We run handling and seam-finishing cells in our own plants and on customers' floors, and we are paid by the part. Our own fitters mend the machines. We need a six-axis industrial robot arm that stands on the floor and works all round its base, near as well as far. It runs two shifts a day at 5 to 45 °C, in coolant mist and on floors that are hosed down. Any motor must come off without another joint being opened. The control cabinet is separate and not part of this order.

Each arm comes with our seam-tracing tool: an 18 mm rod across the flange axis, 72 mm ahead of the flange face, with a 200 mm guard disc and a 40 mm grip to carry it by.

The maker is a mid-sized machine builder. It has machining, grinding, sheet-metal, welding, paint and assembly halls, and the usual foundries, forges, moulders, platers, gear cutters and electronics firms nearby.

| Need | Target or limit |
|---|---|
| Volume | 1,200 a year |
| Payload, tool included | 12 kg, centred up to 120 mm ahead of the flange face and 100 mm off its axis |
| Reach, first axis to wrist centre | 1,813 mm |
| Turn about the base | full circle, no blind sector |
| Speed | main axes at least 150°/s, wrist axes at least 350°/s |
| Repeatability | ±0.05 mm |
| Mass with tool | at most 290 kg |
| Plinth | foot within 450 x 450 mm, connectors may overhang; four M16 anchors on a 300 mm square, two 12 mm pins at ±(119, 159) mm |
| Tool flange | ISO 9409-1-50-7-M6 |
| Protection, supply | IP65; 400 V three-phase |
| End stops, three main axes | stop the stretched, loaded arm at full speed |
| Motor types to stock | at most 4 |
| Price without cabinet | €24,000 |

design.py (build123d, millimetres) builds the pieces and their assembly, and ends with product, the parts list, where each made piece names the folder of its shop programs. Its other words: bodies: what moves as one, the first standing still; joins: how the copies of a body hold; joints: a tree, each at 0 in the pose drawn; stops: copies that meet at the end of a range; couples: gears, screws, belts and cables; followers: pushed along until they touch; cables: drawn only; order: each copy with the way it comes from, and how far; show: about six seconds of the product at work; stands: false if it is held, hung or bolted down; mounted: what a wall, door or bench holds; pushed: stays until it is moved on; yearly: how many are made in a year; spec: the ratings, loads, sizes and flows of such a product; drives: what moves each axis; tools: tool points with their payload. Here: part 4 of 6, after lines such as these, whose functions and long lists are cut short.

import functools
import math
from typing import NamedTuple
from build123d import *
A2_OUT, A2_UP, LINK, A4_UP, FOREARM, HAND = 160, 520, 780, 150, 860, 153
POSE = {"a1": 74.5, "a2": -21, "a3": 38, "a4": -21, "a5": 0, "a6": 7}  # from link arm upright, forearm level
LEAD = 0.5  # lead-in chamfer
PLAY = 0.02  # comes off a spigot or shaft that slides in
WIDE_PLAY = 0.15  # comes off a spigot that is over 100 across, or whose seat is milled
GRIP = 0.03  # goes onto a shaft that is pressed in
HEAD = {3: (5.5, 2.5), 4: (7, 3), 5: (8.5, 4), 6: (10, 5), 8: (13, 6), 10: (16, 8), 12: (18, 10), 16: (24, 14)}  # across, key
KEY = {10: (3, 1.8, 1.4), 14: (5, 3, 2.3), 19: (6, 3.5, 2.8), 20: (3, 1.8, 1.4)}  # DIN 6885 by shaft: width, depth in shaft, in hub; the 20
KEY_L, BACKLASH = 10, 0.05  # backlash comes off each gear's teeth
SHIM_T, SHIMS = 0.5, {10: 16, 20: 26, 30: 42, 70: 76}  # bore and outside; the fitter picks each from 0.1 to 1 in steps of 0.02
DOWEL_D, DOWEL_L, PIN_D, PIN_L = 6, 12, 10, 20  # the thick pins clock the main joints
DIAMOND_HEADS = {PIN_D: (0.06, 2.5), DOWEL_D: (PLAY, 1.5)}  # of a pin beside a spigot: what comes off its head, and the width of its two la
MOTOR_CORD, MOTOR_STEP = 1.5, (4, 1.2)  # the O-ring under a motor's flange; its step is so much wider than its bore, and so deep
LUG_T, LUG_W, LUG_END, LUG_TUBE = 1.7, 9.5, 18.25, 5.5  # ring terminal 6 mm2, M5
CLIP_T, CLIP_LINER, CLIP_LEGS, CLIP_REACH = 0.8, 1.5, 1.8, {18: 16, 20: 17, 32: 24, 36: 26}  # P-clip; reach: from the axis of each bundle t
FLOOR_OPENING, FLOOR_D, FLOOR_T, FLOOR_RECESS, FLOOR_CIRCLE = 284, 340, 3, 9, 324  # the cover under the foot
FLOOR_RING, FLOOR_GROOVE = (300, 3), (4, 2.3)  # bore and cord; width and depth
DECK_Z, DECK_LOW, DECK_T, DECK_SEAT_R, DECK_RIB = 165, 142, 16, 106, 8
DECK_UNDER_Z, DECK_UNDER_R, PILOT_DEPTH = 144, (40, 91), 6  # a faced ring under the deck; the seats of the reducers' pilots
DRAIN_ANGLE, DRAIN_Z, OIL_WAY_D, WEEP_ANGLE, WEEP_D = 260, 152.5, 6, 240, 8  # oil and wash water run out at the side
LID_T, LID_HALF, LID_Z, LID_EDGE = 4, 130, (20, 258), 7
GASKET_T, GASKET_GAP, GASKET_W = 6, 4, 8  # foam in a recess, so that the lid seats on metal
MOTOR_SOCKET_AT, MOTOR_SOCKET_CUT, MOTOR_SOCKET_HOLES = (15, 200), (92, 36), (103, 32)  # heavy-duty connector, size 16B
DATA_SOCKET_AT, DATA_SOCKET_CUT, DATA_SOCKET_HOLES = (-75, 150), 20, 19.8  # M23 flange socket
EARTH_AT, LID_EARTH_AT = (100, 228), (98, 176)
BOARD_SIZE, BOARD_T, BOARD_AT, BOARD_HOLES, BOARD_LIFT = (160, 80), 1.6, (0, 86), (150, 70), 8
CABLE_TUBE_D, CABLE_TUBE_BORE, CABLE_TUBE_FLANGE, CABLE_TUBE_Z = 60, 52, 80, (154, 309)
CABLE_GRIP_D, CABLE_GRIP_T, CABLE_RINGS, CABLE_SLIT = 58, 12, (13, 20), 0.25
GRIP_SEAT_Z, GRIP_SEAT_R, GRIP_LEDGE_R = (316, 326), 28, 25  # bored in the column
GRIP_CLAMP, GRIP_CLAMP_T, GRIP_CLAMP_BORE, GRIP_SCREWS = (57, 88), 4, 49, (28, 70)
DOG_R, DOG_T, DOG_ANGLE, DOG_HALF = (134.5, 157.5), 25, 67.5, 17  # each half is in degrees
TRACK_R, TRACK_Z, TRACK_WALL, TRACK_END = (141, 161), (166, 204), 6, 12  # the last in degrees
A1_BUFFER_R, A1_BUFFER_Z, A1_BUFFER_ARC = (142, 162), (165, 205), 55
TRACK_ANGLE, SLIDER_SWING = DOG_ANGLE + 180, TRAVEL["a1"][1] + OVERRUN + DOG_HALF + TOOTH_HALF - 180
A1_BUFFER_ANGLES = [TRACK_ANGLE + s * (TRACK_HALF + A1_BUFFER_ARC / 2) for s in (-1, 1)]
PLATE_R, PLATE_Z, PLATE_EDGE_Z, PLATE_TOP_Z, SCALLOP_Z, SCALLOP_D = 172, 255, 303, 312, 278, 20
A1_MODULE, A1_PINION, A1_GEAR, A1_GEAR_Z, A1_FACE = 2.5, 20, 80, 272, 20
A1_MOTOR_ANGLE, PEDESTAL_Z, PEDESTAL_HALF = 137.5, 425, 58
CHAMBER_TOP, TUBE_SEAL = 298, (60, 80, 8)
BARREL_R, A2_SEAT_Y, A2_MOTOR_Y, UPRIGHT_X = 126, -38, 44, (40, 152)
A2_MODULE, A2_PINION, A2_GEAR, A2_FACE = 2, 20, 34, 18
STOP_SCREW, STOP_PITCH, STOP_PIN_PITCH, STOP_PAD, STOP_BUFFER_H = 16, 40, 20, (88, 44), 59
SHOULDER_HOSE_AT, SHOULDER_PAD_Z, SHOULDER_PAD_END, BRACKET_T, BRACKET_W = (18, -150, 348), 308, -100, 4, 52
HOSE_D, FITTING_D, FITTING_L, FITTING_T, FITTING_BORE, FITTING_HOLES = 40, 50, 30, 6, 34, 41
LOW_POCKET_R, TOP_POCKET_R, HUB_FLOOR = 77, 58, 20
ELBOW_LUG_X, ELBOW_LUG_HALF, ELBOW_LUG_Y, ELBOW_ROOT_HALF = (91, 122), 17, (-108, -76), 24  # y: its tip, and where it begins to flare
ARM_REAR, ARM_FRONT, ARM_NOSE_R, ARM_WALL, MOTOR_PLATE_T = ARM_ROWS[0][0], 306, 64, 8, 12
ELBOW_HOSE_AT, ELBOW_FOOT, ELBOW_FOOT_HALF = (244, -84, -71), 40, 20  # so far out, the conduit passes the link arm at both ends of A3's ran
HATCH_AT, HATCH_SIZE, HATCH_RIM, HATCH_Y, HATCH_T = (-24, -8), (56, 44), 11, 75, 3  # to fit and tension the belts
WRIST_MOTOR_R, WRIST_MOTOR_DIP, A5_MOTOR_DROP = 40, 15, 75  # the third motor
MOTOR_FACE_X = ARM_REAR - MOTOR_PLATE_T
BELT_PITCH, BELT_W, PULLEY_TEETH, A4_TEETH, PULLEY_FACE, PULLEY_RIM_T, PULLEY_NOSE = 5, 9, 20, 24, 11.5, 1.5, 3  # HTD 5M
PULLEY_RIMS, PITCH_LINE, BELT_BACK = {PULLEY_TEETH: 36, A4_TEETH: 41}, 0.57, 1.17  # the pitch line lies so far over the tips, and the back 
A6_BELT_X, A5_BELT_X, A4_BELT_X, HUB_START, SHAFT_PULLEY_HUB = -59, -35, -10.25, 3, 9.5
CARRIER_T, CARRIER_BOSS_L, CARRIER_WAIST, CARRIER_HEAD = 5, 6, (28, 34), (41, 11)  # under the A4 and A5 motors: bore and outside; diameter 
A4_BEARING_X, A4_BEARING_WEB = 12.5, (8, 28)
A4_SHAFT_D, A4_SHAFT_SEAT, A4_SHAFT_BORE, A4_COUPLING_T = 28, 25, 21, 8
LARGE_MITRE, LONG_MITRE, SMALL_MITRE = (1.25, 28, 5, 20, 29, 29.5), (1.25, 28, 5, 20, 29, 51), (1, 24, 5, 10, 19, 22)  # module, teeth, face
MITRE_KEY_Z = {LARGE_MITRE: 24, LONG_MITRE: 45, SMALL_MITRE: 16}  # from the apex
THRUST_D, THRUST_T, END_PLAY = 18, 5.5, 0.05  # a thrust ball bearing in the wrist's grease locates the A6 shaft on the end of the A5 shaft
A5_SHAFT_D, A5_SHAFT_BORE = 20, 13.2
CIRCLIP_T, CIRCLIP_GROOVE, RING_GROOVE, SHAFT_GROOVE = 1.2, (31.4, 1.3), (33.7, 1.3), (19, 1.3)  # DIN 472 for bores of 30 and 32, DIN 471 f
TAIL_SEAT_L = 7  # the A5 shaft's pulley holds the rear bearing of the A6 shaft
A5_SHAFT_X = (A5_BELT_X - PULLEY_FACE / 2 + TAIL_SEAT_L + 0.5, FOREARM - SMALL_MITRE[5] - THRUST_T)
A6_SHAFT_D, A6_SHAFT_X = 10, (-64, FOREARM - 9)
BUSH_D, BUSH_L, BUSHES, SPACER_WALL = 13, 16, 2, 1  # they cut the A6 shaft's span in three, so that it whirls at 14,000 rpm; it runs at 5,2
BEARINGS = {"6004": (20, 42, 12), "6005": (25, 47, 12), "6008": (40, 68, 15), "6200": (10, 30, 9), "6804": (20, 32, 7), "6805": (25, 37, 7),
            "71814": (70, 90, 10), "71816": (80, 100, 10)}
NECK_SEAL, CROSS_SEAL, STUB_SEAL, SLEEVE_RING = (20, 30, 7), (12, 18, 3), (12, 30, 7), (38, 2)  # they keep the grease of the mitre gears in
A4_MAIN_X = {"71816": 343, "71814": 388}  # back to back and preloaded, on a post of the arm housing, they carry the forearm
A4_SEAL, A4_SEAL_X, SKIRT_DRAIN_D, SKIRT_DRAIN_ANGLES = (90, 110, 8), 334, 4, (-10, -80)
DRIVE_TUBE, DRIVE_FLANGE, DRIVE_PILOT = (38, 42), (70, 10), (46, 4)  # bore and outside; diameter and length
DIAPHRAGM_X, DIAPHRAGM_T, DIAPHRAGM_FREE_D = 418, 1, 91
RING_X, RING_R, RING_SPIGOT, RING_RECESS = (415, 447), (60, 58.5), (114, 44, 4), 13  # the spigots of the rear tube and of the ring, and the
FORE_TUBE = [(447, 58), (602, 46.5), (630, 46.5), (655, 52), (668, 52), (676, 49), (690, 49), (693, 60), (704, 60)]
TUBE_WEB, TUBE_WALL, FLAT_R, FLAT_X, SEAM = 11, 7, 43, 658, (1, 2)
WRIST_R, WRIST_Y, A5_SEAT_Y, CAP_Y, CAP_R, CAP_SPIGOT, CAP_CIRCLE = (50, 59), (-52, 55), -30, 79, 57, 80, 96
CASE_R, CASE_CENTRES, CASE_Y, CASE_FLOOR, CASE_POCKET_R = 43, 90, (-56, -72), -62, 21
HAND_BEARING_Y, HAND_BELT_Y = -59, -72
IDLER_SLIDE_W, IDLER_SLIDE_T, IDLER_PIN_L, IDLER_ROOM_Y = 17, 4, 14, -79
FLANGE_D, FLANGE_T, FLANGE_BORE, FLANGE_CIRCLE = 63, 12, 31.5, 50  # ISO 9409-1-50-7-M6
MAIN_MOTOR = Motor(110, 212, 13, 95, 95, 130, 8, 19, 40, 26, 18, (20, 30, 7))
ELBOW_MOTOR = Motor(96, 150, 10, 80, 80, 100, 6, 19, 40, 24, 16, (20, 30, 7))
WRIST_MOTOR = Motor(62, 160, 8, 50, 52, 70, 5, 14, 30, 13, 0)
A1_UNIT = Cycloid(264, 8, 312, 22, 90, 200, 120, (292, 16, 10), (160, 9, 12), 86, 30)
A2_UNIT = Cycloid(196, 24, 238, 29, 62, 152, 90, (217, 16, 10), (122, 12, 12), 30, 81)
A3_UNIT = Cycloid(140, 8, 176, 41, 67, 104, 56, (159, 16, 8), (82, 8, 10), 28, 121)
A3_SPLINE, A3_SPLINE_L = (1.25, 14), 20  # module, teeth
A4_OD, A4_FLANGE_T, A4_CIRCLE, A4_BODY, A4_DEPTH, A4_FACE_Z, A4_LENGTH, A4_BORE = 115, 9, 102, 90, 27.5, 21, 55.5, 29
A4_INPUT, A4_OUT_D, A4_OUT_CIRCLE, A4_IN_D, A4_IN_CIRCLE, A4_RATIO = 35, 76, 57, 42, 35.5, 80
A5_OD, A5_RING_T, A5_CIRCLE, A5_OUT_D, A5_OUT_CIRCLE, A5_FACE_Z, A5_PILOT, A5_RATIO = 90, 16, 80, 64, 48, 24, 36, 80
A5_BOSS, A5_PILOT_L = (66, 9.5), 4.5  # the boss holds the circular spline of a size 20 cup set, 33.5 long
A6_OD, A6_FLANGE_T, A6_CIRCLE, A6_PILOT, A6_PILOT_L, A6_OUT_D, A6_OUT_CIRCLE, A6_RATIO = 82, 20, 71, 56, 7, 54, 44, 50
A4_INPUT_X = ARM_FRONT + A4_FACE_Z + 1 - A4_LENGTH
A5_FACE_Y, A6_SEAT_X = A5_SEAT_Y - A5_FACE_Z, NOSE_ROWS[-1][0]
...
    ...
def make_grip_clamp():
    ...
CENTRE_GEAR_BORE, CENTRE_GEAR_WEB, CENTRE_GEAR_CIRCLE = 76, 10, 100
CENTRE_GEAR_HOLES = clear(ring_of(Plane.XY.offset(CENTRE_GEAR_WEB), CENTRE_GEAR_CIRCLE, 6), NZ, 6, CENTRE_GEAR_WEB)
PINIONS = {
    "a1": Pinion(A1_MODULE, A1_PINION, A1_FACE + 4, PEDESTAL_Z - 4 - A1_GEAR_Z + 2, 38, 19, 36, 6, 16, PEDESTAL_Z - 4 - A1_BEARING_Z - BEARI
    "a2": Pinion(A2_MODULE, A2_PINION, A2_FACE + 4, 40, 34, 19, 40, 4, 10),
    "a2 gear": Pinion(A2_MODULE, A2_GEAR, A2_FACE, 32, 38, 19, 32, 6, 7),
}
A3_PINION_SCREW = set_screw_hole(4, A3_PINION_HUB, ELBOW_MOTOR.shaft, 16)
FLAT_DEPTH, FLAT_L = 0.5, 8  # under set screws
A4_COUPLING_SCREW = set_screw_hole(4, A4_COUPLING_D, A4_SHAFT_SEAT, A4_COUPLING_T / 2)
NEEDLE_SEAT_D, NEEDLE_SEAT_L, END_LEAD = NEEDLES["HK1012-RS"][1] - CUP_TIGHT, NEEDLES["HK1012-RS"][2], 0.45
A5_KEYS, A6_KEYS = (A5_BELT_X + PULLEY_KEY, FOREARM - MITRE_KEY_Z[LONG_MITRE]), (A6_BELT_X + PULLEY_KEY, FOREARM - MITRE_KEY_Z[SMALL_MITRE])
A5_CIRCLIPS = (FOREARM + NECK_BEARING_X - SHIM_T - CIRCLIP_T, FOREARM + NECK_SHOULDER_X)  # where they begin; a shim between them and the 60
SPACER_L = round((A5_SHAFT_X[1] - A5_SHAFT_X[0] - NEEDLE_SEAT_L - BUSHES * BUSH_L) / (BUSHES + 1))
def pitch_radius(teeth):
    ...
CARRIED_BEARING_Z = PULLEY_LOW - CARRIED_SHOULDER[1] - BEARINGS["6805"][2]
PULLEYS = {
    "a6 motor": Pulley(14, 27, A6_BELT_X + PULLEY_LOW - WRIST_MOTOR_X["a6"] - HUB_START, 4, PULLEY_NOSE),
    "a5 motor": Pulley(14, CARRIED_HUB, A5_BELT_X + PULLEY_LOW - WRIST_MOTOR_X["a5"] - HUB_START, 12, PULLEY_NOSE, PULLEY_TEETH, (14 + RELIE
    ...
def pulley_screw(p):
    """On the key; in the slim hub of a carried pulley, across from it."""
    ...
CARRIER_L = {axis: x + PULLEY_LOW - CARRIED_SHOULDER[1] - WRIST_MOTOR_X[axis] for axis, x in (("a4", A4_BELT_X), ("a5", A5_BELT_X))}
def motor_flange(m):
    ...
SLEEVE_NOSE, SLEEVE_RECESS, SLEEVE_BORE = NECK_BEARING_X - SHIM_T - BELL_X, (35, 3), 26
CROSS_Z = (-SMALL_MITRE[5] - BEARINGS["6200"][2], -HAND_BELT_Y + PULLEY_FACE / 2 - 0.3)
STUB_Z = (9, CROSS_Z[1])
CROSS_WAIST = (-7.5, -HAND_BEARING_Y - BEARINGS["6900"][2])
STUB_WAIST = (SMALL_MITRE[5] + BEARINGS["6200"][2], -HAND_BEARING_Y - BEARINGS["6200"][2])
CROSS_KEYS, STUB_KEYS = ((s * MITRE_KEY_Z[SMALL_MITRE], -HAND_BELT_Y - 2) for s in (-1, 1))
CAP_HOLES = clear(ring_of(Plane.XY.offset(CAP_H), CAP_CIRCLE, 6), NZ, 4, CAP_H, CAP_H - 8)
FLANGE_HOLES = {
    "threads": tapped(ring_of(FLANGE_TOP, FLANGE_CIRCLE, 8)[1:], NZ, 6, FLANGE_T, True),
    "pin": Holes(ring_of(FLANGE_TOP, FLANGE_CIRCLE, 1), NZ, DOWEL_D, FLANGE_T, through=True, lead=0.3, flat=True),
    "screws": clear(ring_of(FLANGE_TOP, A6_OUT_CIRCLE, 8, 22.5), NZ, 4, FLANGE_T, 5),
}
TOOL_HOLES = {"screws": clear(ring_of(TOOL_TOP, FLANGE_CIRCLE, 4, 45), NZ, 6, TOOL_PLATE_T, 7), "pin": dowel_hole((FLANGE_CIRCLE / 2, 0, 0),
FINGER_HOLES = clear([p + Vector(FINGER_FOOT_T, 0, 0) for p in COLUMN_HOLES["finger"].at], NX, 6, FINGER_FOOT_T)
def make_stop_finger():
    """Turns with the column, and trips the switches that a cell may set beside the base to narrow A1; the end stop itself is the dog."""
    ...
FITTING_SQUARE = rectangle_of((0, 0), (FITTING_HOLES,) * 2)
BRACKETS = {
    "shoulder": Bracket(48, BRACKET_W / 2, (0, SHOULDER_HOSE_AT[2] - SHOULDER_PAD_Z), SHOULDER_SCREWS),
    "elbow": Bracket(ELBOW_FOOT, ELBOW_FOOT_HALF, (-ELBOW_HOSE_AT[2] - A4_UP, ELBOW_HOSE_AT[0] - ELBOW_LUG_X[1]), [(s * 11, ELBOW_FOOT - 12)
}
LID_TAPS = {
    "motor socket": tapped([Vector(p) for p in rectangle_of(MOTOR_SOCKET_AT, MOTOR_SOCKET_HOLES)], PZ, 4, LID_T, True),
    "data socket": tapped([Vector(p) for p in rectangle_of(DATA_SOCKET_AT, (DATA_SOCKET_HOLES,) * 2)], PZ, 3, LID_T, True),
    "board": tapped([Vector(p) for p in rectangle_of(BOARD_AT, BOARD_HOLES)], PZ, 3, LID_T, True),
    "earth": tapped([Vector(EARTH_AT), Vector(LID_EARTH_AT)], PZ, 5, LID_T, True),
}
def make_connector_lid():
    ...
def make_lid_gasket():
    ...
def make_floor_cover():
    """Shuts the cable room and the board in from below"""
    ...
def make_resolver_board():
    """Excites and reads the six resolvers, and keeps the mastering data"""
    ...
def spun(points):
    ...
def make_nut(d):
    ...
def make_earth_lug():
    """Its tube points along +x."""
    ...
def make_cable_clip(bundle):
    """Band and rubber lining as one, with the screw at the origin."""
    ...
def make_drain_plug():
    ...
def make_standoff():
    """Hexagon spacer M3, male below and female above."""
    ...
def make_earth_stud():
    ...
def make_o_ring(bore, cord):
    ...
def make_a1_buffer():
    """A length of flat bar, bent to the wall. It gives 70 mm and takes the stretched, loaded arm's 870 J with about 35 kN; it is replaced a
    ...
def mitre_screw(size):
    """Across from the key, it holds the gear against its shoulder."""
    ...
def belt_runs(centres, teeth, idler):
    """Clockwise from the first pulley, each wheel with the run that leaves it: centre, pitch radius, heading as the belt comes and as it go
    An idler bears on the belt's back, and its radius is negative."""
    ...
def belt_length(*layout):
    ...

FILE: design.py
@functools.cache
def make_belt(centres, turn, teeth=PULLEY_TEETH, idler=()):
    """HTD 5M, 9 wide, round two equal pulleys on x whose grooves are turned by so many degrees."""
    runs, length = belt_runs(centres, teeth, idler), belt_length(centres, teeth, idler)
    count, starts = round(length / BELT_PITCH), [sum(arc + run for *_, arc, run in runs[:k]) for k in range(len(runs))]

    def point(s, h):
        start, (centre, r, comes, _, arc, _) = next(pair for pair in reversed(list(zip(starts, runs))) if pair[0] <= s % length)
        along = s % length - start
        heading = math.degrees(comes - min(along, arc) / r)
        return centre + Vector(*polar(r + h, heading + 90), -BELT_W / 2) + Vector(polar(max(along - arc, 0), heading))

    tooth = [(-1.75, -0.55), (-1.5, -1.5), (-1.1, -2.2), (-0.55, -2.5), (0.55, -2.5), (1.1, -2.2), (1.5, -1.5), (1.75, -0.55)]
    inside = Wire.make_polygon([point(k * length / count + u - math.radians(turn) * pitch_radius(teeth), h) for k in range(count) for u, h in tooth])
    back = [edge for s, (*_, arc, run) in zip(starts, runs)
            for edge in (Edge.make_three_point_arc(*(point(s + arc * k / 2, BELT_BACK) for k in range(3))), Edge.make_line(point(s + arc, BELT_BACK), point(s + arc + run, BELT_BACK)))]
    with BuildPart() as belt:
        extrude(Face(Wire(back), [inside]), BELT_W, dir=PZ)
    return belt.part


def make_hose_fitting():
    """A flanged, split fitting for corrugated conduit."""
    with BuildPart() as fitting:
        extrude(box_outline(Plane.XY, *span((0, 0), (BRACKET_W - 1,) * 2), 5), FITTING_T, dir=PZ)
        revolve(half_section([(0, FITTING_T), (FITTING_D / 2 - 2, FITTING_T), (FITTING_D / 2 - 2, 14), (FITTING_D / 2, 14), (FITTING_D / 2, FITTING_L, 1.5), (0, FITTING_L)]), Axis.Z)
        sink(seat((0, 0, FITTING_L), NZ, HOSE_D + 1, FITTING_L - FITTING_T), seat(ORIGIN, PZ, FITTING_BORE, FITTING_T, 1), clear([Vector(p) for p in FITTING_SQUARE], PZ, 4, FITTING_T))
    return fitting.part

def make_motor_socket():
    """Bulkhead housing with insert and two locking levers."""
    (long, wide), high = MOTOR_SOCKET_CUT, 29
    with BuildPart() as socket:
        extrude(box_outline(Plane.XY, *span((0, 0), (MOTOR_SOCKET_HOLES[0] + 11, 44)), 4), 4, dir=PZ)
        extrude(box_outline(Plane.XY.offset(4), *span((0, 0), (long + 1, 43)), 4), high - 4, dir=PZ)
        extrude(box_outline(Plane.XY, *span((0, 0), (long - 14, wide - 2)), 2), 4, dir=NZ)
        extrude(box_outline(Plane.XY.offset(high), *span((0, 0), (long - 12, wide - 2)), 2), 12, dir=NZ, mode=Mode.SUBTRACT)
        for s in (-1, 1):
            lever = [(s * 22, 12), (s * 30, 10), (s * 44, 40), (s * 46, 66), (s * 38, 68), (s * 36, 42)]
            for y in (24, -21):
                extrude(outline(across_y(y), lever, 2), 3, dir=NY)
            add(barrel([(-22, 4), (22, 4)], frame((s * 41.5, 0, 63), PY)))
        sink(clear([Vector(p) for p in rectangle_of((0, 0), MOTOR_SOCKET_HOLES)], PZ, 4, 4))
    return socket.part


def make_data_socket():
    with BuildPart() as socket:
        extrude(box_outline(Plane.XY, *span((0, 0), (26, 26)), 3), 2.5, dir=PZ)
        revolve(half_section([(0, -12), (DATA_SOCKET_CUT / 2 - 0.1, -12), (DATA_SOCKET_CUT / 2 - 0.1, 0), (11, 0), (11, 22, 0.6), (9, 22), (9, 8), (0, 8)]), Axis.Z)
        sink(clear([Vector(p) for p in rectangle_of((0, 0), (DATA_SOCKET_HOLES,) * 2)], PZ, 3, 2.5))
    return socket.part


# A motor's shaft points along +z from its flange at z = 0
def motor_stack(m):
    """Heights of front bearing, stator, rear bearing, brake and resolver; radii of the bearings, the stator and the magnets."""
    k = m.length
    return dict(front=(-0.125 * k, -0.055 * k), stator=(-0.62 * k, -0.15 * k), rear=(-0.72 * k, -0.66 * k), brake=(-0.88 * k, -0.74 * k), resolver=(-0.98 * k, -0.9 * k)), (m.shaft + 3, 0.42 * m.side, 0.25 * m.side)


def motor_plugs(m):
    """Where the power cable and the resolver cable leave, toward the flange."""
    return Vector(m.side / 2 + 0.75 * m.plug, m.plug_shift, 2.2 * m.plug - 0.84 * m.length), Vector(m.side / 2 + (0.6 if m.plug_shift else 1.5) * m.plug, -m.plug_shift, 1.65 * m.plug - 0.99 * m.length)


@functools.cache
def make_motor_housing(m):
    z, (bearing, stator, _) = motor_stack(m)
    half, corner, shaft = m.side / 2, HEAD[m.screw][0] / 2 + 1.5, m.shaft / 2 + 2.5
    with BuildPart() as housing:
        extrude(motor_flange(m), m.flange, dir=NZ)
        for low, high, inset in ((m.flange, 0.85 * m.length, 0.8), (0.85 * m.length, 0.89 * m.length, 0), (0.89 * m.length, m.length, 1.5)):
            with BuildSketch(Plane.XY.offset(-low)):
                Rectangle(m.side - 2 * inset, m.side - 2 * inset)
                chamfer(vertices(), 0.15 * m.side)
                with PolarLocations(m.circle / 2, 4, 45):
                    Circle(corner, mode=Mode.SUBTRACT)
                    Rectangle(corner + 10, 2 * corner, align=(Align.MIN, Align.CENTER), mode=Mode.SUBTRACT)
            extrude(amount=low - high)
        revolve(half_section([(0.3 * m.pilot, 0), ((m.pilot - PLAY) / 2, 0), ((m.pilot - PLAY) / 2, 3, 0.3), (0.3 * m.pilot, 3)]), Axis.Z)
        cap = 0.36 * m.side if m is ELBOW_MOTOR else 0.16 * m.side
        revolve(half_section([(0, -m.length), (cap, -m.length), (cap, -m.length - 0.5 * cap, 0.15 * cap), (0, -m.length - 0.5 * cap)]), Axis.Z)
        for end, size in zip(motor_plugs(m), (m.plug, 0.75 * m.plug)):
            add(block((half - 3, end.X), (end.Y - size / 2, end.Y + size / 2), (end.Z - 2.2 * size, end.Z - 1.2 * size)))
            add(barrel([(0, 0.46 * size), (0.6 * size, 0.46 * size), (0.6 * size, 0.4 * size), (2.1 * size, 0.4 * size)], frame(end, NZ)))
        add(barrel([(z["resolver"][0], 0.24 * m.side), (z["resolver"][1], 0.24 * m.side), (z["resolver"][1], shaft), (z["brake"][0], shaft), (z["brake"][0], 0.38 * m.side), (z["brake"][1], 0.38 * m.side), (z["brake"][1], bearing - 3),
                    (z["rear"][0], bearing - 3), (z["rear"][0], bearing), (z["rear"][1], bearing), (z["rear"][1], stator - 2), (z["stator"][0], stator - 2), (z["stator"][0], stator), (z["stator"][1], stator), (z["stator"][1], stator - 2),
                    (z["front"][0], stator - 2), (z["front"][0], bearing), (z["front"][1], bearing), (z["front"][1], shaft), (3, shaft)]), mode=Mode.SUBTRACT)
        sink(clear(ring_of(Plane.XY, m.circle, 4, 45), NZ, m.screw, m.flange))
        if m.seal:
            sink(seat(ORIGIN, NZ, *m.seal[1:], 0))
    return housing.part


@functools.cache
def make_motor_rotor(m):
    """Shaft, magnets and key."""
    z, (_, _, magnets) = motor_stack(m)
    r = m.shaft / 2
    journal, collar = r + 0.5, r + 3.5
    with BuildPart() as rotor:
        add(barrel([(z["resolver"][0] + 1, r - 2), (z["brake"][1], r - 2), (z["brake"][1], journal), (z["rear"][1] + 0.05, journal), (z["rear"][1] + 0.05, collar), (z["stator"][0] + 4, collar), (z["stator"][0] + 4, magnets), (z["stator"][1] - 4, magnets),
                    (z["stator"][1] - 4, collar), (z["front"][0] - 0.05, collar), (z["front"][0] - 0.05, journal), (0, journal), (0, r - PLAY / 2), (m.reach - LEAD, r - PLAY / 2), (m.reach, r - LEAD)]))
        add_key(m.shaft, m.reach / 2 + 1, m.reach - 8)
    return rotor.part


@functools.cache
def make_motor_inside(m, name):
    z, (bearing, stator, magnets) = motor_stack(m)
    journal, tail = m.shaft + 1.04, m.shaft - 3.6
    bore, outside = {"front": (journal, 2 * bearing), "rear": (journal, 2 * bearing), "stator": (2 * magnets + 1.2, 2 * stator), "brake": (tail, 0.76 * m.side), "resolver": (tail, 0.48 * m.side)}[name]
    return spun(sleeve(bore, outside, *z[name]))


# A cycloidal reducer's case seats on z = 0; its discs, cranks and pins are not drawn.
def cycloid_stack(u):
    """Radius of the main bearings' seats, and the heights of both bearings and of the output seal."""
    top = u.face - 5
    return u.carrier / 2 + (14 if u.body > 150 else 11), (3 - u.spigot, 17 - u.spigot), (top - 24, top - 10), (top - 9, top - 1)


def cycloid_ring(u):
    """Bore and cord of the O-ring on the case's spigot, and its height."""
    return u.body - 3.2, 2, -u.spigot / 2


def cycloid_case_holes(u):
    circle, count, size = u.case_bolts
    return clear(ring_of(Plane.XY, circle, count, A1_CASE_START if u is A1_UNIT else 0), PZ, size, u.flange_t)


def cycloid_carrier_holes(u):
    circle, count, size = u.carrier_bolts
    return tapped(ring_of(Plane.XY.offset(u.face), circle, count), NZ, size, 23)


A1_INPUT_TAPS = tapped(ring_of(Plane.XY.offset(PLATE_Z - A1_GEAR_Z), CENTRE_GEAR_CIRCLE, 6), PZ, 6, 8.5, True)
A4_OUTPUT_TAPS = tapped(ring_of(Plane.XY.offset(A4_FACE_Z), A4_OUT_CIRCLE, 12), NZ, 4, 6.5)
A4_INPUT_TAPS = Holes(ring_of(Plane.XY.offset(A4_INPUT_X - ARM_FRONT), A4_IN_CIRCLE, 6, 30), PZ, 3, 4.8, 4.8, flat=True)
A5_OUTPUT_TAPS = tapped(ring_of(Plane.XY.offset(A5_FACE_Z), A5_OUT_CIRCLE, 8, 22.5), NZ, 5, 9.5)
A6_FACE_Z = HAND - FLANGE_T - A6_SEAT_X
A6_OUTPUT_TAPS = tapped(ring_of(Plane.XY.offset(A6_FACE_Z), A6_OUT_CIRCLE, 8, 22.5), NZ, 4, 10.2)


@functools.cache
def make_cycloid_case(u):
    seat_r, first, second, _ = cycloid_stack(u)
    r, top, pins, (ring, cord, at) = u.body / 2, u.face - 5, u.carrier / 2 + 6, cycloid_ring(u)
    with BuildPart() as case:
        revolve(half_section([(seat_r, -u.spigot), (r - WIDE_PLAY / 2, -u.spigot, LEAD), (r - WIDE_PLAY / 2, at - 1.35), (ring / 2, at - 1.35), (ring / 2, at + 1.35), (r - WIDE_PLAY / 2, at + 1.35), (r - WIDE_PLAY / 2, 0), (u.flange / 2, 0, 0.6), (u.flange / 2, u.flange_t, 1),
                              (r + 1, u.flange_t), (r + 1, top, 1), (seat_r, top), (seat_r, second[0]), (pins, second[0]), (pins, first[1]), (seat_r, first[1])]), Axis.Z)
        sink(cycloid_case_holes(u))
        if u is A1_UNIT:
            sink(pin_holes([A1_CASE_PIN], PZ, 0))
    return case.part


@functools.cache
def make_cycloid_carrier(u):
    _, first, second, _ = cycloid_stack(u)
    r, pilot, hole = u.carrier / 2 - 0.02, (u.pilot - WIDE_PLAY) / 2, u.shaft / 2 + 0.05
    inside = [(CABLE_TUBE_D / 2 + 2, u.face + 5), (CABLE_TUBE_D / 2 + 2, u.face - 8)] if u is A1_UNIT else [(0, u.face + 5), (0, u.face - 8)]
    with BuildPart() as carrier:
        revolve(half_section([(hole, -u.spigot), (r + 4, -u.spigot), (r + 4, first[0] - 0.05), (r, first[0] - 0.05), (r, second[1] + 0.05), (r + 4, second[1] + 0.05), (r + 4, u.face, 1), (pilot, u.face), (pilot, u.face + 5, LEAD),
                              *inside, (hole, u.face - 8), (hole, u.face - 20), (hole + 3, u.face - 20), (hole + 3, u.face - 30), (hole, u.face - 30)]), Axis.Z)
        sink(cycloid_carrier_holes(u), pin_holes(carrier_pin(Plane.XY.offset(u.face), u), NZ, 0))
        if u is A1_UNIT:
            sink(Holes([Vector(*polar(OIL_WAY_R, -DRAIN_ANGLE), u.face)], NZ, OIL_WAY_D, u.face + u.spigot, through=True))
    return carrier.part


@functools.cache
def make_cycloid_input(u):
    r = u.shaft / 2
    body = [(r, -u.spigot), (r, u.face - 29.95), (r + 2.5, u.face - 29.95), (r + 2.5, u.face - 20.05), (r, u.face - 20.05), (r, u.face - 9)]
    with BuildPart() as shaft:
        if u is A1_UNIT:
            bore, top, pilot = CABLE_TUBE_D / 2 + 3, PLATE_Z - A1_GEAR_Z, (CENTRE_GEAR_BORE - PLAY) / 2
            revolve(half_section([(bore, top - 8), (pilot, top - 8, LEAD), (pilot, top), (57, top), (57, -u.spigot - 0.5), (r, -u.spigot - 0.5), *body[1:], (bore, u.face - 9)]), Axis.Z)
            sink(A1_INPUT_TAPS)
        elif u is A2_UNIT:
            end = A2_GEAR_END - PINIONS["a2 gear"].length
            revolve(half_section([(0, end), (9.5 - PLAY / 2, end, LEAD), (9.5 - PLAY / 2, A2_GEAR_END), (r, A2_GEAR_END), *body[1:], (0, u.face - 9)]), Axis.Z)
            add_key(19, (end + A2_GEAR_END) / 2, 28)
        else:
            revolve(half_section([(0, -u.spigot), *body, (0, u.face - 9)]), Axis.Z)
            extrude(gear_outline(*A3_SPLINE, -u.spigot, backlash=-BACKLASH, shift=0.36), A3_SPLINE_L + 1, dir=PZ, mode=Mode.SUBTRACT)
    return shaft.part


A2_GEAR_END = A2_SEAT_Y - (A2_MOTOR_Y - 4 - PINIONS["a2"].length + 2 + A2_FACE) + PINIONS["a2 gear"].length


@functools.cache
def make_cycloid_bearing(u):
    seat_r, first, _, _ = cycloid_stack(u)
    return spun(sleeve(u.carrier, 2 * seat_r, 0, first[1] - first[0], 0.6))


@functools.cache
def make_lip_seal(bore, outside, width):
    r, big = bore / 2, outside / 2
    return spun([(r, width - 2), (r, width - 3), (r + 1, width - 5), (r + 1, 0), (big, 0, 0.4), (big, width), (big - 1.5, width), (big - 1.5, 1.5), (r + 2.5, 1.5), (r + 2.5, width - 2)])


def make_cycloid_seal(u):
    return make_lip_seal(u.carrier + 7, 2 * cycloid_stack(u)[0], 8)


def make_motor_seal(m):
    return make_lip_seal(m.seal[0] - 0.2, *m.seal[1:])


def make_a4_seal():
    return make_lip_seal(A4_SEAL[0] - 0.4, *A4_SEAL[1:])


def make_neck_seal():
    return make_lip_seal(NECK_SEAL[0] - 0.2, *NECK_SEAL[1:])


def make_stub_seal():
    return make_lip_seal(STUB_SEAL[0] - 0.2, *STUB_SEAL[1:])


def make_cross_seal():
    r, big, width = CROSS_SEAL[0] / 2 - 0.1, CROSS_SEAL[1] / 2, CROSS_SEAL[2]
    return spun([(r, width), (r, width - 0.5), (r + 0.8, 0), (big, 0, 0.2), (big, width), (big - 0.8, width), (big - 0.8, 0.8), (r + 1.3, 0.8), (r + 0.7, width)])


def make_thrust_washer(turning):
    """Each washer of the thrust bearing, with half the row of balls"""
    low, high = (THRUST_T / 2 + END_PLAY, THRUST_T) if turning else (0, THRUST_T / 2)
    return spun(sleeve(A6_SHAFT_D + (0 if turning else 0.2), THRUST_D, low, high, 0.3))


def make_dowel(d, length):
    return spun([(0, 0), (d / 2, 0, 0.4), (d / 2, length, 0.4), (0, length)])


def make_diamond_pin(d, length):
    """Its shank is pressed home with x toward the spigot. The head bears on two lands only, so it clocks its mate and leaves the centring to the spigot."""
    play, land = DIAMOND_HEADS[d]
    r, waist = (d - play) / 2, 0.35 * d
    with BuildPart() as pin:
        revolve(half_section([(0, length / 2), (r, length / 2), (r, length, 0.4), (0, length)]), Axis.Z)
        extrude(outline(Plane.XY, [(waist, 0), (land / 2, r), (-land / 2, r), (-waist, 0), (-land / 2, -r), (land / 2, -r)]), length, dir=PZ, mode=Mode.INTERSECT)
        revolve(half_section([(0, 0), (d / 2, 0, 0.4), (d / 2, length / 2), (0, length / 2)]), Axis.Z)
    return pin.part


def make_a4_housing():
    with BuildPart() as case:
        revolve(half_section([(A4_INPUT / 2 + 0.45, -A4_DEPTH), ((A4_BODY - PLAY) / 2, -A4_DEPTH, 0.8), ((A4_BODY - PLAY) / 2, 0), (A4_OD / 2, 0), (A4_OD / 2, A4_FLANGE_T), (A4_BODY / 2, A4_FLANGE_T), (A4_BODY / 2, A4_FACE_Z - 1, 0.8),
                              (A4_OUT_D / 2 + 0.45, A4_FACE_Z - 1), (A4_OUT_D / 2 + 0.45, 2), (A4_INPUT / 2 + 0.45, 2)]), Axis.Z)
        sink(clear(ring_of(Plane.XY, A4_CIRCLE, 12, 15), PZ, 4, A4_FLANGE_T))
    return case.part


def make_a4_output():
    with BuildPart() as disc:
        revolve(half_section(sleeve(A4_INPUT + 0.9, A4_OUT_D, 2.3, A4_FACE_Z, 0.2)), Axis.Z)
        sink(A4_OUTPUT_TAPS, seat((0, 0, A4_FACE_Z), NZ, DRIVE_PILOT[0], DRIVE_PILOT[1] + 0.5))
    return disc.part


def make_a4_input():
    low = A4_INPUT_X - ARM_FRONT
    with BuildPart() as shaft:
        revolve(half_section([(A4_BORE / 2, low), (A4_IN_D / 2, low), (A4_IN_D / 2, -A4_DEPTH - 0.4), (A4_INPUT / 2, -A4_DEPTH - 0.4), (A4_INPUT / 2, A4_FACE_Z + 1, LEAD), (A4_BORE / 2, A4_FACE_Z + 1)]), Axis.Z)
        sink(A4_INPUT_TAPS)
    return shaft.part


def make_a5_housing():
    r = A5_OUT_D / 2 + 0.05
    with BuildPart() as case:
        revolve(half_section([(17.05, -A5_BOSS[1]), (A5_BOSS[0] / 2, -A5_BOSS[1], 1), (A5_BOSS[0] / 2, 0), ((A5_OD - PLAY) / 2, 0, LEAD), ((A5_OD - PLAY) / 2, A5_RING_T, LEAD), (r, A5_RING_T), (r, 13), (r + 2, 13), (r + 2, 8), (r, 8), (r, 5), (17.05, 5)]), Axis.Z)
        sink(clear(ring_of(Plane.XY, A5_CIRCLE, 12, 15), PZ, 4, A5_RING_T))
    return case.part


def make_a5_output():
    r = A5_OUT_D / 2
    with BuildPart() as disc:
        revolve(half_section([(20, 5.3), (r, 5.3), (r, 8.05), (r + 1.9, 8.05), (r + 1.9, 12.95), (r, 12.95), (r, A5_FACE_Z, LEAD), (A5_PILOT / 2, A5_FACE_Z, LEAD), (A5_PILOT / 2, A5_FACE_Z - 5), (14, A5_FACE_Z - 5), (14, 14.05), (20, 14.05)]), Axis.Z)
        sink(A5_OUTPUT_TAPS)
    return disc.part


def make_a5_input():
    tip, back, r = A5_SEAT_Y + 15, A5_SEAT_Y + LARGE_MITRE[5], (LARGE_MITRE[3] + GRIP) / 2
    with BuildPart() as shaft:
        revolve(half_section([(6.6, tip), (r, tip, LEAD), (r, back), (17, back), (17, 5.05), (19.9, 5.05), (19.9, 14), (6.6, 14)]), Axis.Z)
        cut_key_seats(LARGE_MITRE[3], A5_SEAT_Y + MITRE_KEY_Z[LARGE_MITRE])
    return shaft.part


def make_a6_housing():
    r, pilot = A6_OUT_D / 2 + 0.05, (A6_PILOT - PLAY) / 2
    with BuildPart() as case:
        revolve(half_section([(7.05, -A6_PILOT_L), (pilot, -A6_PILOT_L, LEAD), (pilot, 0), (A6_OD / 2, 0, LEAD), (A6_OD / 2, A6_FLANGE_T, 1), (r, A6_FLANGE_T), (r, 16), (r + 2, 16), (r + 2, 10), (r, 10), (r, 7), (20, 7), (20, -2), (7.05, -2)]), Axis.Z)
        sink(clear(ring_of(Plane.XY.offset(A6_FLANGE_T), A6_CIRCLE, 6), NZ, 4, A6_FLANGE_T, 8))
    return case.part


def make_a6_output():
    r = A6_OUT_D / 2
    with BuildPart() as disc:
        revolve(half_section([(0, 7.3), (r, 7.3), (r, 10.05), (r + 1.9, 10.05), (r + 1.9, 15.95), (r, 15.95), (r, A6_FACE_Z, LEAD), (10, A6_FACE_Z, LEAD), (10, A6_FACE_Z - 4), (0, A6_FACE_Z - 4)]), Axis.Z)
        sink(A6_OUTPUT_TAPS)
    return disc.part


def make_a6_input():
    apex, r = CASE_CENTRES - A6_SEAT_X, (SMALL_MITRE[3] - PLAY) / 2
    with BuildPart() as shaft:
        revolve(half_section([(0, apex + 9), (r, apex + 9, LEAD), (r, apex + SMALL_MITRE[5]), (7, apex + SMALL_MITRE[5]), (7, -1.95), (19.8, -1.95), (19.8, 7.2), (0, 7.2)]), Axis.Z)
        cut_key_seats(SMALL_MITRE[3], apex + MITRE_KEY_Z[SMALL_MITRE])
    return shaft.part


# ---- Where the links stand

WORLD = Location()
COLUMN = Rot(0, 0, POSE["a1"])
LINK_ARM = COLUMN * Pos(A2_OUT, 0, A2_UP) * Rot(0, POSE["a2"], 0)
ARM = LINK_ARM * Pos(0, 0, LINK) * Rot(0, POSE["a3"], 0) * Pos(0, 0, A4_UP)
TUBE = ARM * Rot(POSE["a4"], 0, 0)
WRIST = TUBE * Pos(FOREARM, 0, 0)
SWIVEL = WRIST * Rot(0, POSE["a5"], 0)
A6_OUTPUT = SWIVEL * Rot(POSE["a6"], 0, 0) * A6_SEAT.location
TOOL = A6_OUTPUT * Pos(0, 0, A6_FACE_Z + FLANGE_T)
LID = BOX_FACE.offset(-LID_T).location
FLIP = Rot(180, 0, 0)


def up(z):
    return Pos(0, 0, z)


def turn(degrees):
    return Rot(0, 0, degrees)


def point(place, at=ORIGIN):
    return [round(v, 3) for v in (place * Pos(*at)).position]


def way(place, direction=PZ):
    return [round(v, 6) for v in (place * Pos(*direction)).position - place.position]


# Motors and reducers. A gear is turned so that a tooth faces its mate's gap.
MOTORS = {
    "a1": (MAIN_MOTOR, COLUMN * A1_MOTOR_SEAT.location),
    "a2": (MAIN_MOTOR, COLUMN * A2_MOTOR_SEAT.location),
    "a3": (ELBOW_MOTOR, ARM * A3_MOTOR_SEAT.location),
    **{axis: (WRIST_MOTOR, ARM * seat_.offset(x - MOTOR_FACE_X).location) for (axis, x), seat_ in zip(WRIST_MOTOR_X.items(), WRIST_MOTOR_SEATS)},
}
MOTOR_NAMES = {MAIN_MOTOR: "Main motor", ELBOW_MOTOR: "Elbow motor", WRIST_MOTOR: "Wrist motor"}
ROTOR_TURNS = {"a1": 90 - A1_MOTOR_ANGLE + 180 / A1_PINION, "a2": 180 / A2_PINION}
ROTORS = {axis: place * turn(ROTOR_TURNS.get(axis, 0)) for axis, (_, place) in MOTORS.items()}
A1_CASE, A2_CASE, A3_CASE = COLUMN * A1_CASE_SEAT.location, COLUMN * A2_SEAT.location, ARM * A3_SEAT.location
A1_CARRIER, A2_CARRIER, A3_CARRIER = A1_CASE_SEAT.location, LINK_ARM * LOW_HUB.offset(-A2_UNIT.face).location, LINK_ARM * TOP_HUB.offset(-A3_UNIT.face).location
CENTRE_GEAR = COLUMN * up(A1_GEAR_Z) * turn(A1_MOTOR_ANGLE)
A2_INPUT_GEAR = A2_CASE * up(A2_GEAR_END) * FLIP
A4_CASE, A4_OUTPUT = ARM * A4_SEAT.location, TUBE * A4_SEAT.location
A5_CASE, A5_OUTPUT, A6_CASE = WRIST * A5_SEAT.location, SWIVEL * A5_SEAT.location, SWIVEL * A6_SEAT.location

# The wrist's train
A4_LINE = ARM * across_x(0).location * turn(-WRIST_MOTOR_DIP)
SHAFTS = ARM * across_x(0).location
DRIVE_MITRES = SHAFTS * up(FOREARM) * FLIP
CROSS_TURN = 180 / SMALL_MITRE[1] - POSE["a4"]
A5_MITRE = WRIST * frame(ORIGIN, NY, NX).location * turn(180 / LARGE_MITRE[1] - POSE["a4"])
CROSS = WRIST * frame(ORIGIN, NY, NX).location * turn(-CROSS_TURN)
STUB = SWIVEL * frame((CASE_CENTRES, 0, 0), NY, NX).location * turn(-CROSS_TURN)
A6_MITRE = SWIVEL * across_x(CASE_CENTRES).location * turn(CROSS_TURN + 180 / SMALL_MITRE[1])
A6_BELT_TURN = 180 + WRIST_MOTOR_DIP
PULLEY_AT = {
    **{f"{axis} motor": ROTORS[axis] * up(x - WRIST_MOTOR_X[axis]) for axis, x in (("a4", A4_BELT_X), ("a5", A5_BELT_X), ("a6", A6_BELT_X))},
    "a4 shaft": A4_LINE * up(A4_BELT_X) * FLIP, "a5 shaft": SHAFTS * up(A5_BELT_X) * FLIP, "a6 shaft": SHAFTS * up(A6_BELT_X) * FLIP,
}
PINION_AT = {"a1": ROTORS["a1"] * up(4), "a2": ROTORS["a2"] * up(4), "a2 gear": A2_INPUT_GEAR, "a3": ROTORS["a3"] * up(4)}
RING, SLEEVE = TUBE * RING_REAR.location, TUBE * TUBE_END.location
IDLER_SLIDE, POST = SWIVEL * IDLER_SEAT.location, SHAFTS * turn(-90)
IDLER = IDLER_SLIDE * up(CASE_FLOOR - HAND_BELT_Y)
SPACERS_AT = [SHAFTS * up(A5_SHAFT_X[1] - NEEDLE_SEAT_L - SPACER_L - k * (SPACER_L + BUSH_L)) for k in range(BUSHES)]
TAIL_BEARING_X = A5_BELT_X - PULLEY_FACE / 2 + TAIL_SEAT_L - BEARINGS["6900"][2]
COUPLING = A4_LINE * up(A4_INPUT_X - A4_COUPLING_T)
BEARINGS_AT = {
    "6005": [A4_LINE * up(A4_BEARING_X)],
    "6804": [SHAFTS * up(RING_X[0] + RING_BEARING_Z)],
    "6805": [PULLEY_AT[f"{axis} motor"] * up(CARRIED_BEARING_Z) for axis in CARRIER_L],
    "6004": [SHAFTS * up(FOREARM + NECK_BEARING_X)],
    "6008": [PINION_AT["a1"] * up(PINIONS["a1"].journal)],
    "63800": [IDLER * up(-BEARINGS["63800"][2] / 2)],
    **{size: [TUBE * across_x(x).location] for size, x in A4_MAIN_X.items()},
    "6900": [CROSS * up(CROSS_WAIST[1]), SHAFTS * up(TAIL_BEARING_X)],
    "6200": [CROSS * up(CROSS_Z[0]), STUB * up(SMALL_MITRE[5]), STUB * up(STUB_WAIST[1])],
}
SMALL_MITRES = (DRIVE_MITRES, CROSS * FLIP, STUB, A6_MITRE)
SHIMS_AT = {
    10: [place * up(SMALL_MITRE[5] - SHIM_T) for place in SMALL_MITRES],
    20: [SHAFTS * up(A5_CIRCLIPS[0] + CIRCLIP_T), DRIVE_MITRES * up(LONG_MITRE[5] - SHIM_T), A5_MITRE * up(LARGE_MITRE[5] - SHIM_T)],
    30: [SLEEVE * up(SLEEVE_NOSE)], 70: [POST * up(A4_FRONT_X - SHIM_T)],
}
SHAFT_ENDS = [CROSS * up(CROSS_Z[1] + 0.3), STUB * up(STUB_Z[1] + 0.3)]
BRACKET_AT = {"shoulder": COLUMN * Pos(*SHOULDER_HOSE_AT[:2], SHOULDER_PAD_Z), "elbow": ARM * frame((ELBOW_LUG_X[1], ELBOW_HOSE_AT[1], -A4_UP), PX, NZ).location}
FITTING_AT = {name: BRACKET_AT[name] * frame((b.hose[0], 0, b.hose[1]), NY).location for name, b in BRACKETS.items()}
DOG = COLUMN * up(PLATE_Z - A1_UNIT.flange_t - DOG_T) * turn(DOG_ANGLE)
SLIDER, A1_BUFFERS = up(TRACK_Z[0]) * turn(TRACK_ANGLE), [up(A1_BUFFER_Z[0]) * turn(a) for a in A1_BUFFER_ANGLES]
STOP_BLOCK, ELBOW_STOP = COLUMN * STOP_SEAT.location, LINK_ARM * ELBOW_STOP_SEAT.location
A3_BUFFERS = [ELBOW_STOP * flank for flank in WEDGE_FLANKS]
A2_BUFFERS, A5_BUFFERS = [STOP_BLOCK * end.location for end in STOP_ENDS], [SWIVEL * p.location for p in A5_BUFFER_SEATS]
DOWELS = [*(TUBE * frame((x - DOWEL_L / 2, 0, TUBE_DOWEL_R), PX).location for x in (RING_X[0] + RING_SPIGOT[2], RING_X[1], FORE_TUBE[-1][0])),
          *(ARM * frame((ARM_REAR - DOWEL_L / 2, *p), PX).location for p in PLATE_DOWELS)]
KEYS = {  # by the body that each turns with
    "a5 shaft": [SHAFTS * key_seat(A5_SHAFT_D, z).location for z in A5_KEYS], "a6 shaft": [SHAFTS * key_seat(A6_SHAFT_D, z).location for z in A6_KEYS],
    "a6 cross": [CROSS * key_seat(10, z).location for z in CROSS_KEYS], "a6 stub": [STUB * key_seat(10, z).location for z in STUB_KEYS],
    "a5 input": [A5_MITRE * key_seat(LARGE_MITRE[3], MITRE_KEY_Z[LARGE_MITRE]).location], "a6 input": [A6_MITRE * key_seat(SMALL_MITRE[3], MITRE_KEY_Z[SMALL_MITRE]).location],
}
EARTHS = {  # one lead comes and the next goes on, each with a terminal of its own
    "lid": [LID * Pos(*EARTH_AT, LID_T) * turn(200), LID * Pos(*LID_EARTH_AT, LID_T) * turn(-90)],
    "base": [p.location for p in BASE_EARTHS], "column": [COLUMN * p.location for p in COLUMN_EARTHS], "link": [LINK_ARM * p.location for p in LINK_EARTHS], "arm": [ARM * ARM_EARTH.location],
}

CLIPS = {"base": (32, [BASE_CLIP.location]), "column": (18, [COLUMN * COLUMN_CLIP.location]), "link": (36, [LINK_ARM * p.location for p in LINK_CLIPS]), "arm": (20, [ARM * ARM_CLIP.location])}


# ---- Fasteners

def heads(place, holes, grip=None):
    """Screws that stand over holes, grip away from their mouths; without a grip, on the floor of their counterbores."""
    lift = grip if grip is not None else -holes.sink[1] if holes.sink else 0
    return [place * frame(p - Vector(holes.way) * lift, -Vector(holes.way)).location for p in holes.at]


def beside(place, holes, *seats):
    """Diamond pins that stand half in holes, each turned toward the middle of its seat."""
    return [place * frame(p + Vector(holes.way) * PIN_L / 2, -Vector(holes.way), seat.origin - p).location for p, seat in zip(holes.at, seats)]


class Screws(NamedTuple):
    kind: str
    d: int
    length: int
    body: str
    at: list


def cap_screws(d, length, body, *heads_):
    return Screws("Screw", d, length, body, heads(*heads_))


def washer_screws(d, length, body, *heads_):
    return Screws("Washer screw", d, length, body, heads(*heads_))


def set_screw(length, body, place, hole, tip):
    """Its tip bears on a key, a flat or the bare shaft, so far from the axis."""
    return Screws("Set screw", hole.d, length, body, heads(place, hole, tip + length - abs(hole.at[0].X)))


def pinion_screw(name, length, body):
    p = PINIONS[name]
    return set_screw(length, body, PINION_AT[name], set_screw_hole(p.screw, p.hub, p.bore, p.screw_z), key_top(p.bore))


def pulley_set_screw(name, body):
    p = PULLEYS[name]
    tip = p.bore / 2 if p.carried else key_top(round(p.bore)) if round(p.bore) in KEY else A4_SHAFT_SEAT / 2 - FLAT_DEPTH
    return set_screw(5, body, PULLEY_AT[name], pulley_screw(p), tip)


def wrist_motor_screws(length, carried):
    at = [p for axis, seat_ in zip(WRIST_MOTOR_X, WRIST_MOTOR_SEATS) if (axis in CARRIER_L) == carried for p in ring_of(seat_, WRIST_MOTOR.circle, 4, 45)]
    return washer_screws(4, length, "arm", ARM, MOTOR_PLATE_HOLES["motors"]._replace(at=at), WRIST_MOTOR.flange + carried * CARRIER_T)


def mitre_set_screw(size, body, place):
    return set_screw(4, body, place, mitre_screw(size), size[3] / 2)


def on_dog(p):
    return abs(math.degrees(math.atan2(p.Y, p.X)) - DOG_ANGLE) < DOG_HALF


NUT_BOLTS, DOG_BOLTS = (COLUMN_HOLES["case"]._replace(at=[p for p in COLUMN_BOLTS if on_dog(p) == dog]) for dog in (False, True))
CASE_NUTS = [place * up(PLATE_Z - SCALLOP_Z - A1_UNIT.flange_t) * FLIP for place in heads(COLUMN, NUT_BOLTS)]
SCREWS = {
    "a1 carrier": cap_screws(12, 40, "base", A1_CARRIER, cycloid_carrier_holes(A1_UNIT), DECK_Z - DECK_UNDER_Z),
    "lid": cap_screws(5, 12, "base", WORLD, BASE_HOLES["lid"], LID_T),
    "floor": cap_screws(5, 10, "base", WORLD, BASE_HOLES["floor"], FLOOR_T),
    "motor socket": cap_screws(4, 8, "base", LID, LID_TAPS["motor socket"], 4),
    "data socket": cap_screws(3, 6, "base", LID, LID_TAPS["data socket"], 2.5),
    "board": Screws("Screw", 3, 6, "base", [LID * Pos(*p, LID_T + BOARD_LIFT + BOARD_T) for p in rectangle_of(BOARD_AT, BOARD_HOLES)]),
    "centre gear": cap_screws(6, 16, "a1 input", CENTRE_GEAR, CENTRE_GEAR_HOLES),
    "a1 case": cap_screws(10, 55, "column", COLUMN, NUT_BOLTS),
    "a1 under": cap_screws(10, 40, "column", COLUMN, COLUMN_HOLES["under"], A1_UNIT.flange_t),
    "dog": cap_screws(10, 70, "column", COLUMN, DOG_BOLTS),
    "a1 motor": cap_screws(8, 25, "column", COLUMN, COLUMN_HOLES["a1 motor"], MAIN_MOTOR.flange),
    "a2 case": cap_screws(10, 45, "column", COLUMN, COLUMN_HOLES["a2 case"], A2_UNIT.flange_t),
    "a2 motor": cap_screws(8, 25, "column", COLUMN, COLUMN_HOLES["a2 motor"], MAIN_MOTOR.flange),
    "grip clamp": cap_screws(5, 12, "column", COLUMN, COLUMN_HOLES["grip clamp"], GRIP_CLAMP_T),
    "finger": cap_screws(6, 20, "column", COLUMN, FINGER_HOLES),
    "shoulder bracket": cap_screws(6, 12, "column", COLUMN, COLUMN_HOLES["bracket"], BRACKET_T),
    "shoulder fitting": Screws("Screw", 4, 10, "column", [FITTING_AT["shoulder"] * Pos(*p, FITTING_T) for p in FITTING_SQUARE]),
    "a2 carrier": washer_screws(12, 45, "link", A2_CARRIER, cycloid_carrier_holes(A2_UNIT), HUB_FLOOR),
    "a3 carrier": washer_screws(10, 40, "link", A3_CARRIER, cycloid_carrier_holes(A3_UNIT), HUB_FLOOR),
    "a3 case": cap_screws(8, 55, "arm", ARM, ARM_HOLES["a3 case"], A3_UNIT.flange_t),
    "a3 motor": cap_screws(6, 20, "arm", ARM, ARM_HOLES["a3 motor"], ELBOW_MOTOR.flange),
    "elbow bracket": cap_screws(6, 12, "arm", ARM, ARM_HOLES["bracket"], BRACKET_T),
    "elbow fitting": Screws("Screw", 4, 10, "arm", [FITTING_AT["elbow"] * Pos(*p, FITTING_T) for p in FITTING_SQUARE]),
    "a4 case": cap_screws(4, 35, "arm", POST, BEARING_POST_HOLES["case"]),
    "post cap": cap_screws(4, 16, "arm", POST * up(A4_FRONT_END), POST_CAP_HOLES),
    "hatch": cap_screws(4, 10, "arm", ARM, ARM_HOLES["hatch"], HATCH_T),
    "motor plate": cap_screws(5, 16, "arm", ARM, MOTOR_PLATE_HOLES["screws"]),
    "a6 motor": wrist_motor_screws(16, False),
    "carried motors": wrist_motor_screws(20, True),
    "coupling": cap_screws(3, 12, "a4 shaft", A4_LINE * up(ARM_FRONT), A4_INPUT_TAPS, A4_COUPLING_T),
    "a4 output": cap_screws(4, 16, "forearm", A4_OUTPUT, A4_OUTPUT_TAPS, DRIVE_FLANGE[1]),
    "diaphragm": washer_screws(6, 12, "forearm", A4_OUTPUT * up(-ARM_FRONT), DRIVE_HOLES["front"], DIAPHRAGM_T),
    "ring": cap_screws(6, 30, "forearm", RING, RING_HOLES["rear"]),
    "tube": cap_screws(6, 20, "forearm", RING, RING_HOLES["front"], TUBE_WEB),
    "bell": cap_screws(5, 20, "forearm", WRIST, WRIST_HOLES["bell"], TUBE_WEB),
    "a5 case": cap_screws(4, 25, "forearm", WRIST, WRIST_HOLES["case"], A5_RING_T),
    "cap": cap_screws(4, 16, "forearm", WRIST * CAP_SEAT.location, CAP_HOLES),
    "a5 output": cap_screws(5, 16, "hand", SWIVEL, SWIVEL_HOLES["output"]),
    "a6 case": cap_screws(4, 20, "hand", SWIVEL, SWIVEL_HOLES["case"], A6_FLANGE_T - 8),
    "cover": cap_screws(4, 16, "hand", SWIVEL, COVER_HOLES),
    "flange": cap_screws(4, 16, "flange", TOOL * up(-FLANGE_T), FLANGE_HOLES["screws"]),
    "tool": cap_screws(6, 16, "flange", TOOL, TOOL_HOLES["screws"]),
    "idler": washer_screws(4, 12, "hand", SWIVEL, SWIVEL_HOLES["idler"], IDLER_SLIDE_T),
    "stop block": cap_screws(STOP_SCREW, 70, "column", STOP_BLOCK, STOP_HOLES["screws"]),
    "elbow stop": cap_screws(10, 25, "link", ELBOW_STOP, ELBOW_STOP_HOLES["screws"]),
    **{f"{body} earth": Screws("Earth screw", 5, 10, "base" if body == "lid" else body, [place * up(LUG_T) for place in lugs[body == "lid":]]) for body, lugs in EARTHS.items()},
    **{f"{body} clip": Screws("Screw", 5, 8, body, [place * up(CLIP_LEGS) for place in clips]) for body, (_, clips) in CLIPS.items()},
    "a4 coupling": set_screw(5, "a4 shaft", COUPLING, A4_COUPLING_SCREW, A4_SHAFT_SEAT / 2 - FLAT_DEPTH),
    "a1 pinion": pinion_screw("a1", 6, "a1 rotor"),
    "a2 pinion": pinion_screw("a2", 5, "a2 rotor"),
    "a2 gear": pinion_screw("a2 gear", 6, "a2 input"),
    "a3 pinion": set_screw(5, "a3 rotor", PINION_AT["a3"], A3_PINION_SCREW, key_top(ELBOW_MOTOR.shaft)),
    "a4 motor pulley": pulley_set_screw("a4 motor", "a4 rotor"),
    "a4 shaft pulley": pulley_set_screw("a4 shaft", "a4 shaft"),
    "a5 motor pulley": pulley_set_screw("a5 motor", "a5 rotor"),
    "a6 motor pulley": pulley_set_screw("a6 motor", "a6 rotor"),
    "a5 shaft pulley": pulley_set_screw("a5 shaft", "a5 shaft"),
    "a6 shaft pulley": pulley_set_screw("a6 shaft", "a6 shaft"),
    "a5 shaft mitre": mitre_set_screw(LONG_MITRE, "a5 shaft", DRIVE_MITRES),
    "a6 shaft mitre": mitre_set_screw(SMALL_MITRE, "a6 shaft", DRIVE_MITRES),
    "cross mitre": mitre_set_screw(SMALL_MITRE, "a6 cross", CROSS * FLIP),
    "stub mitre": mitre_set_screw(SMALL_MITRE, "a6 stub", STUB),
    "a6 input mitre": mitre_set_screw(SMALL_MITRE, "a6 input", A6_MITRE),
}
PLUGS = {
    "column": [*heads(COLUMN, COLUMN_HOLES["a1 plug"]), *heads(COLUMN, COLUMN_HOLES["a2 plugs"])], "arm": heads(ARM, ARM_HOLES["a3 plugs"]),
    "forearm": [*heads(TUBE, REAR_TUBE_HOLES["plug"]), *heads(WRIST, WRIST_HOLES["plug"])], "hand": heads(SWIVEL, SWIVEL_HOLES["plug"]),
}
PINS = {  # each stands half in the casting that it is pressed into
    "link": heads(LINK_ARM, LINK_HOLES["stop pins"], -PIN_L / 2), "column": heads(COLUMN, COLUMN_HOLES["stop pins"], -PIN_L / 2),
}
DIAMOND_PINS = {
    "base": beside(WORLD, BASE_HOLES["pin"], DECK), "column": beside(COLUMN, COLUMN_HOLES["pin"], A1_CASE_SEAT), "link": beside(LINK_ARM, LINK_HOLES["pins"], LOW_HUB, TOP_HUB),
}
TOOL_PIN = heads(TOOL, TOOL_HOLES["pin"], -DOWEL_L / 2)[0]
DRAIN_PLUG, BREATHER = (heads(WORLD, BASE_HOLES[name], -0.5)[0] for name in ("drain", "breather"))


def all_of(table):
    return [place for group_ in table.values() for place in group_]


def places(kind, d, length):
    return [place for s in SCREWS.values() if s[:3] == (kind, d, length) for place in s.at]


def seats_of(motor):
    return [place for m, place in MOTORS.values() if m is motor]


def rotors_of(motor):
    return [ROTORS[axis] for axis, (m, _) in MOTORS.items() if m is motor]


def rings_of(motor):
    return [place * up(MOTOR_STEP[1] / 2 + (axis in CARRIER_L) * CARRIER_T) for axis, (m, place) in MOTORS.items() if m is motor]


def bearings_of(u, case):
    return [case * up(low) for low, _ in cycloid_stack(u)[1:3]]


if __name__ == "__main__":
    assembly = Compound(children=[
        WORLD * make_base(),  # Base-1
        up(FLOOR_RECESS + FLOOR_GROOVE[1] / 2) * make_o_ring(*FLOOR_RING),  # Floor O-ring-1
        up(FLOOR_RECESS - FLOOR_T) * make_floor_cover(),  # Floor cover-1
        WORLD * make_cable_tube(),  # Cable tube-1
        COLUMN * up((sum(GRIP_SEAT_Z) - CABLE_GRIP_T) / 2) * make_cable_grip(),  # Cable grip-1
        COLUMN * up(GRIP_SEAT_Z[1]) * make_grip_clamp(),  # Grip clamp-1
        DRAIN_PLUG * make_drain_plug(),  # Drain plug-1
        BREATHER * make_drain_plug(),  # Breather plug-1
        SLIDER * make_stop_slider(),  # Stop slider-1
        DOG * make_stop_dog(),  # Stop dog-1
        *[place * make_a1_buffer() for place in A1_BUFFERS],  # A1 buffer
        LID * up(LID_T - (GASKET_T - GASKET_GAP) / 2) * make_lid_gasket(),  # Lid gasket-1
        LID * make_connector_lid(),  # Connector lid-1
        LID * Pos(*MOTOR_SOCKET_AT) * FLIP * make_motor_socket(),  # Motor socket-1
        LID * Pos(*DATA_SOCKET_AT) * FLIP * make_data_socket(),  # Data socket-1
        LID * Pos(*EARTH_AT) * FLIP * make_earth_stud(),  # Earth stud-1
        EARTHS["lid"][0] * up(LUG_T) * make_nut(5),  # Earth nut-1
        *[place * make_earth_lug() for place in all_of(EARTHS)],  # Earth lug
        *[place * make_cable_clip(CLIPS["base"][0]) for place in CLIPS["base"][1]],  # Base cable clip
        *[place * make_cable_clip(CLIPS["column"][0]) for place in CLIPS["column"][1]],  # Column cable clip
        *[place * make_cable_clip(CLIPS["link"][0]) for place in CLIPS["link"][1]],  # Link cable clip
        *[place * make_cable_clip(CLIPS["arm"][0]) for place in CLIPS["arm"][1]],  # Arm cable clip
        *[LID * Pos(*p, LID_T) * make_standoff() for p in rectangle_of(BOARD_AT, BOARD_HOLES)],  # Standoff
        LID * Pos(*BOARD_AT, LID_T + BOARD_LIFT) * make_resolver_board(),  # Resolver board-1
        COLUMN * make_column(),  # Column-1
        COLUMN * up(CHAMBER_TOP + 0.5 + TUBE_SEAL[2]) * FLIP * make_lip_seal(TUBE_SEAL[0] - 0.4, *TUBE_SEAL[1:]),  # Tube seal-1
        COLUMN * make_stop_finger(),  # Stop finger-1
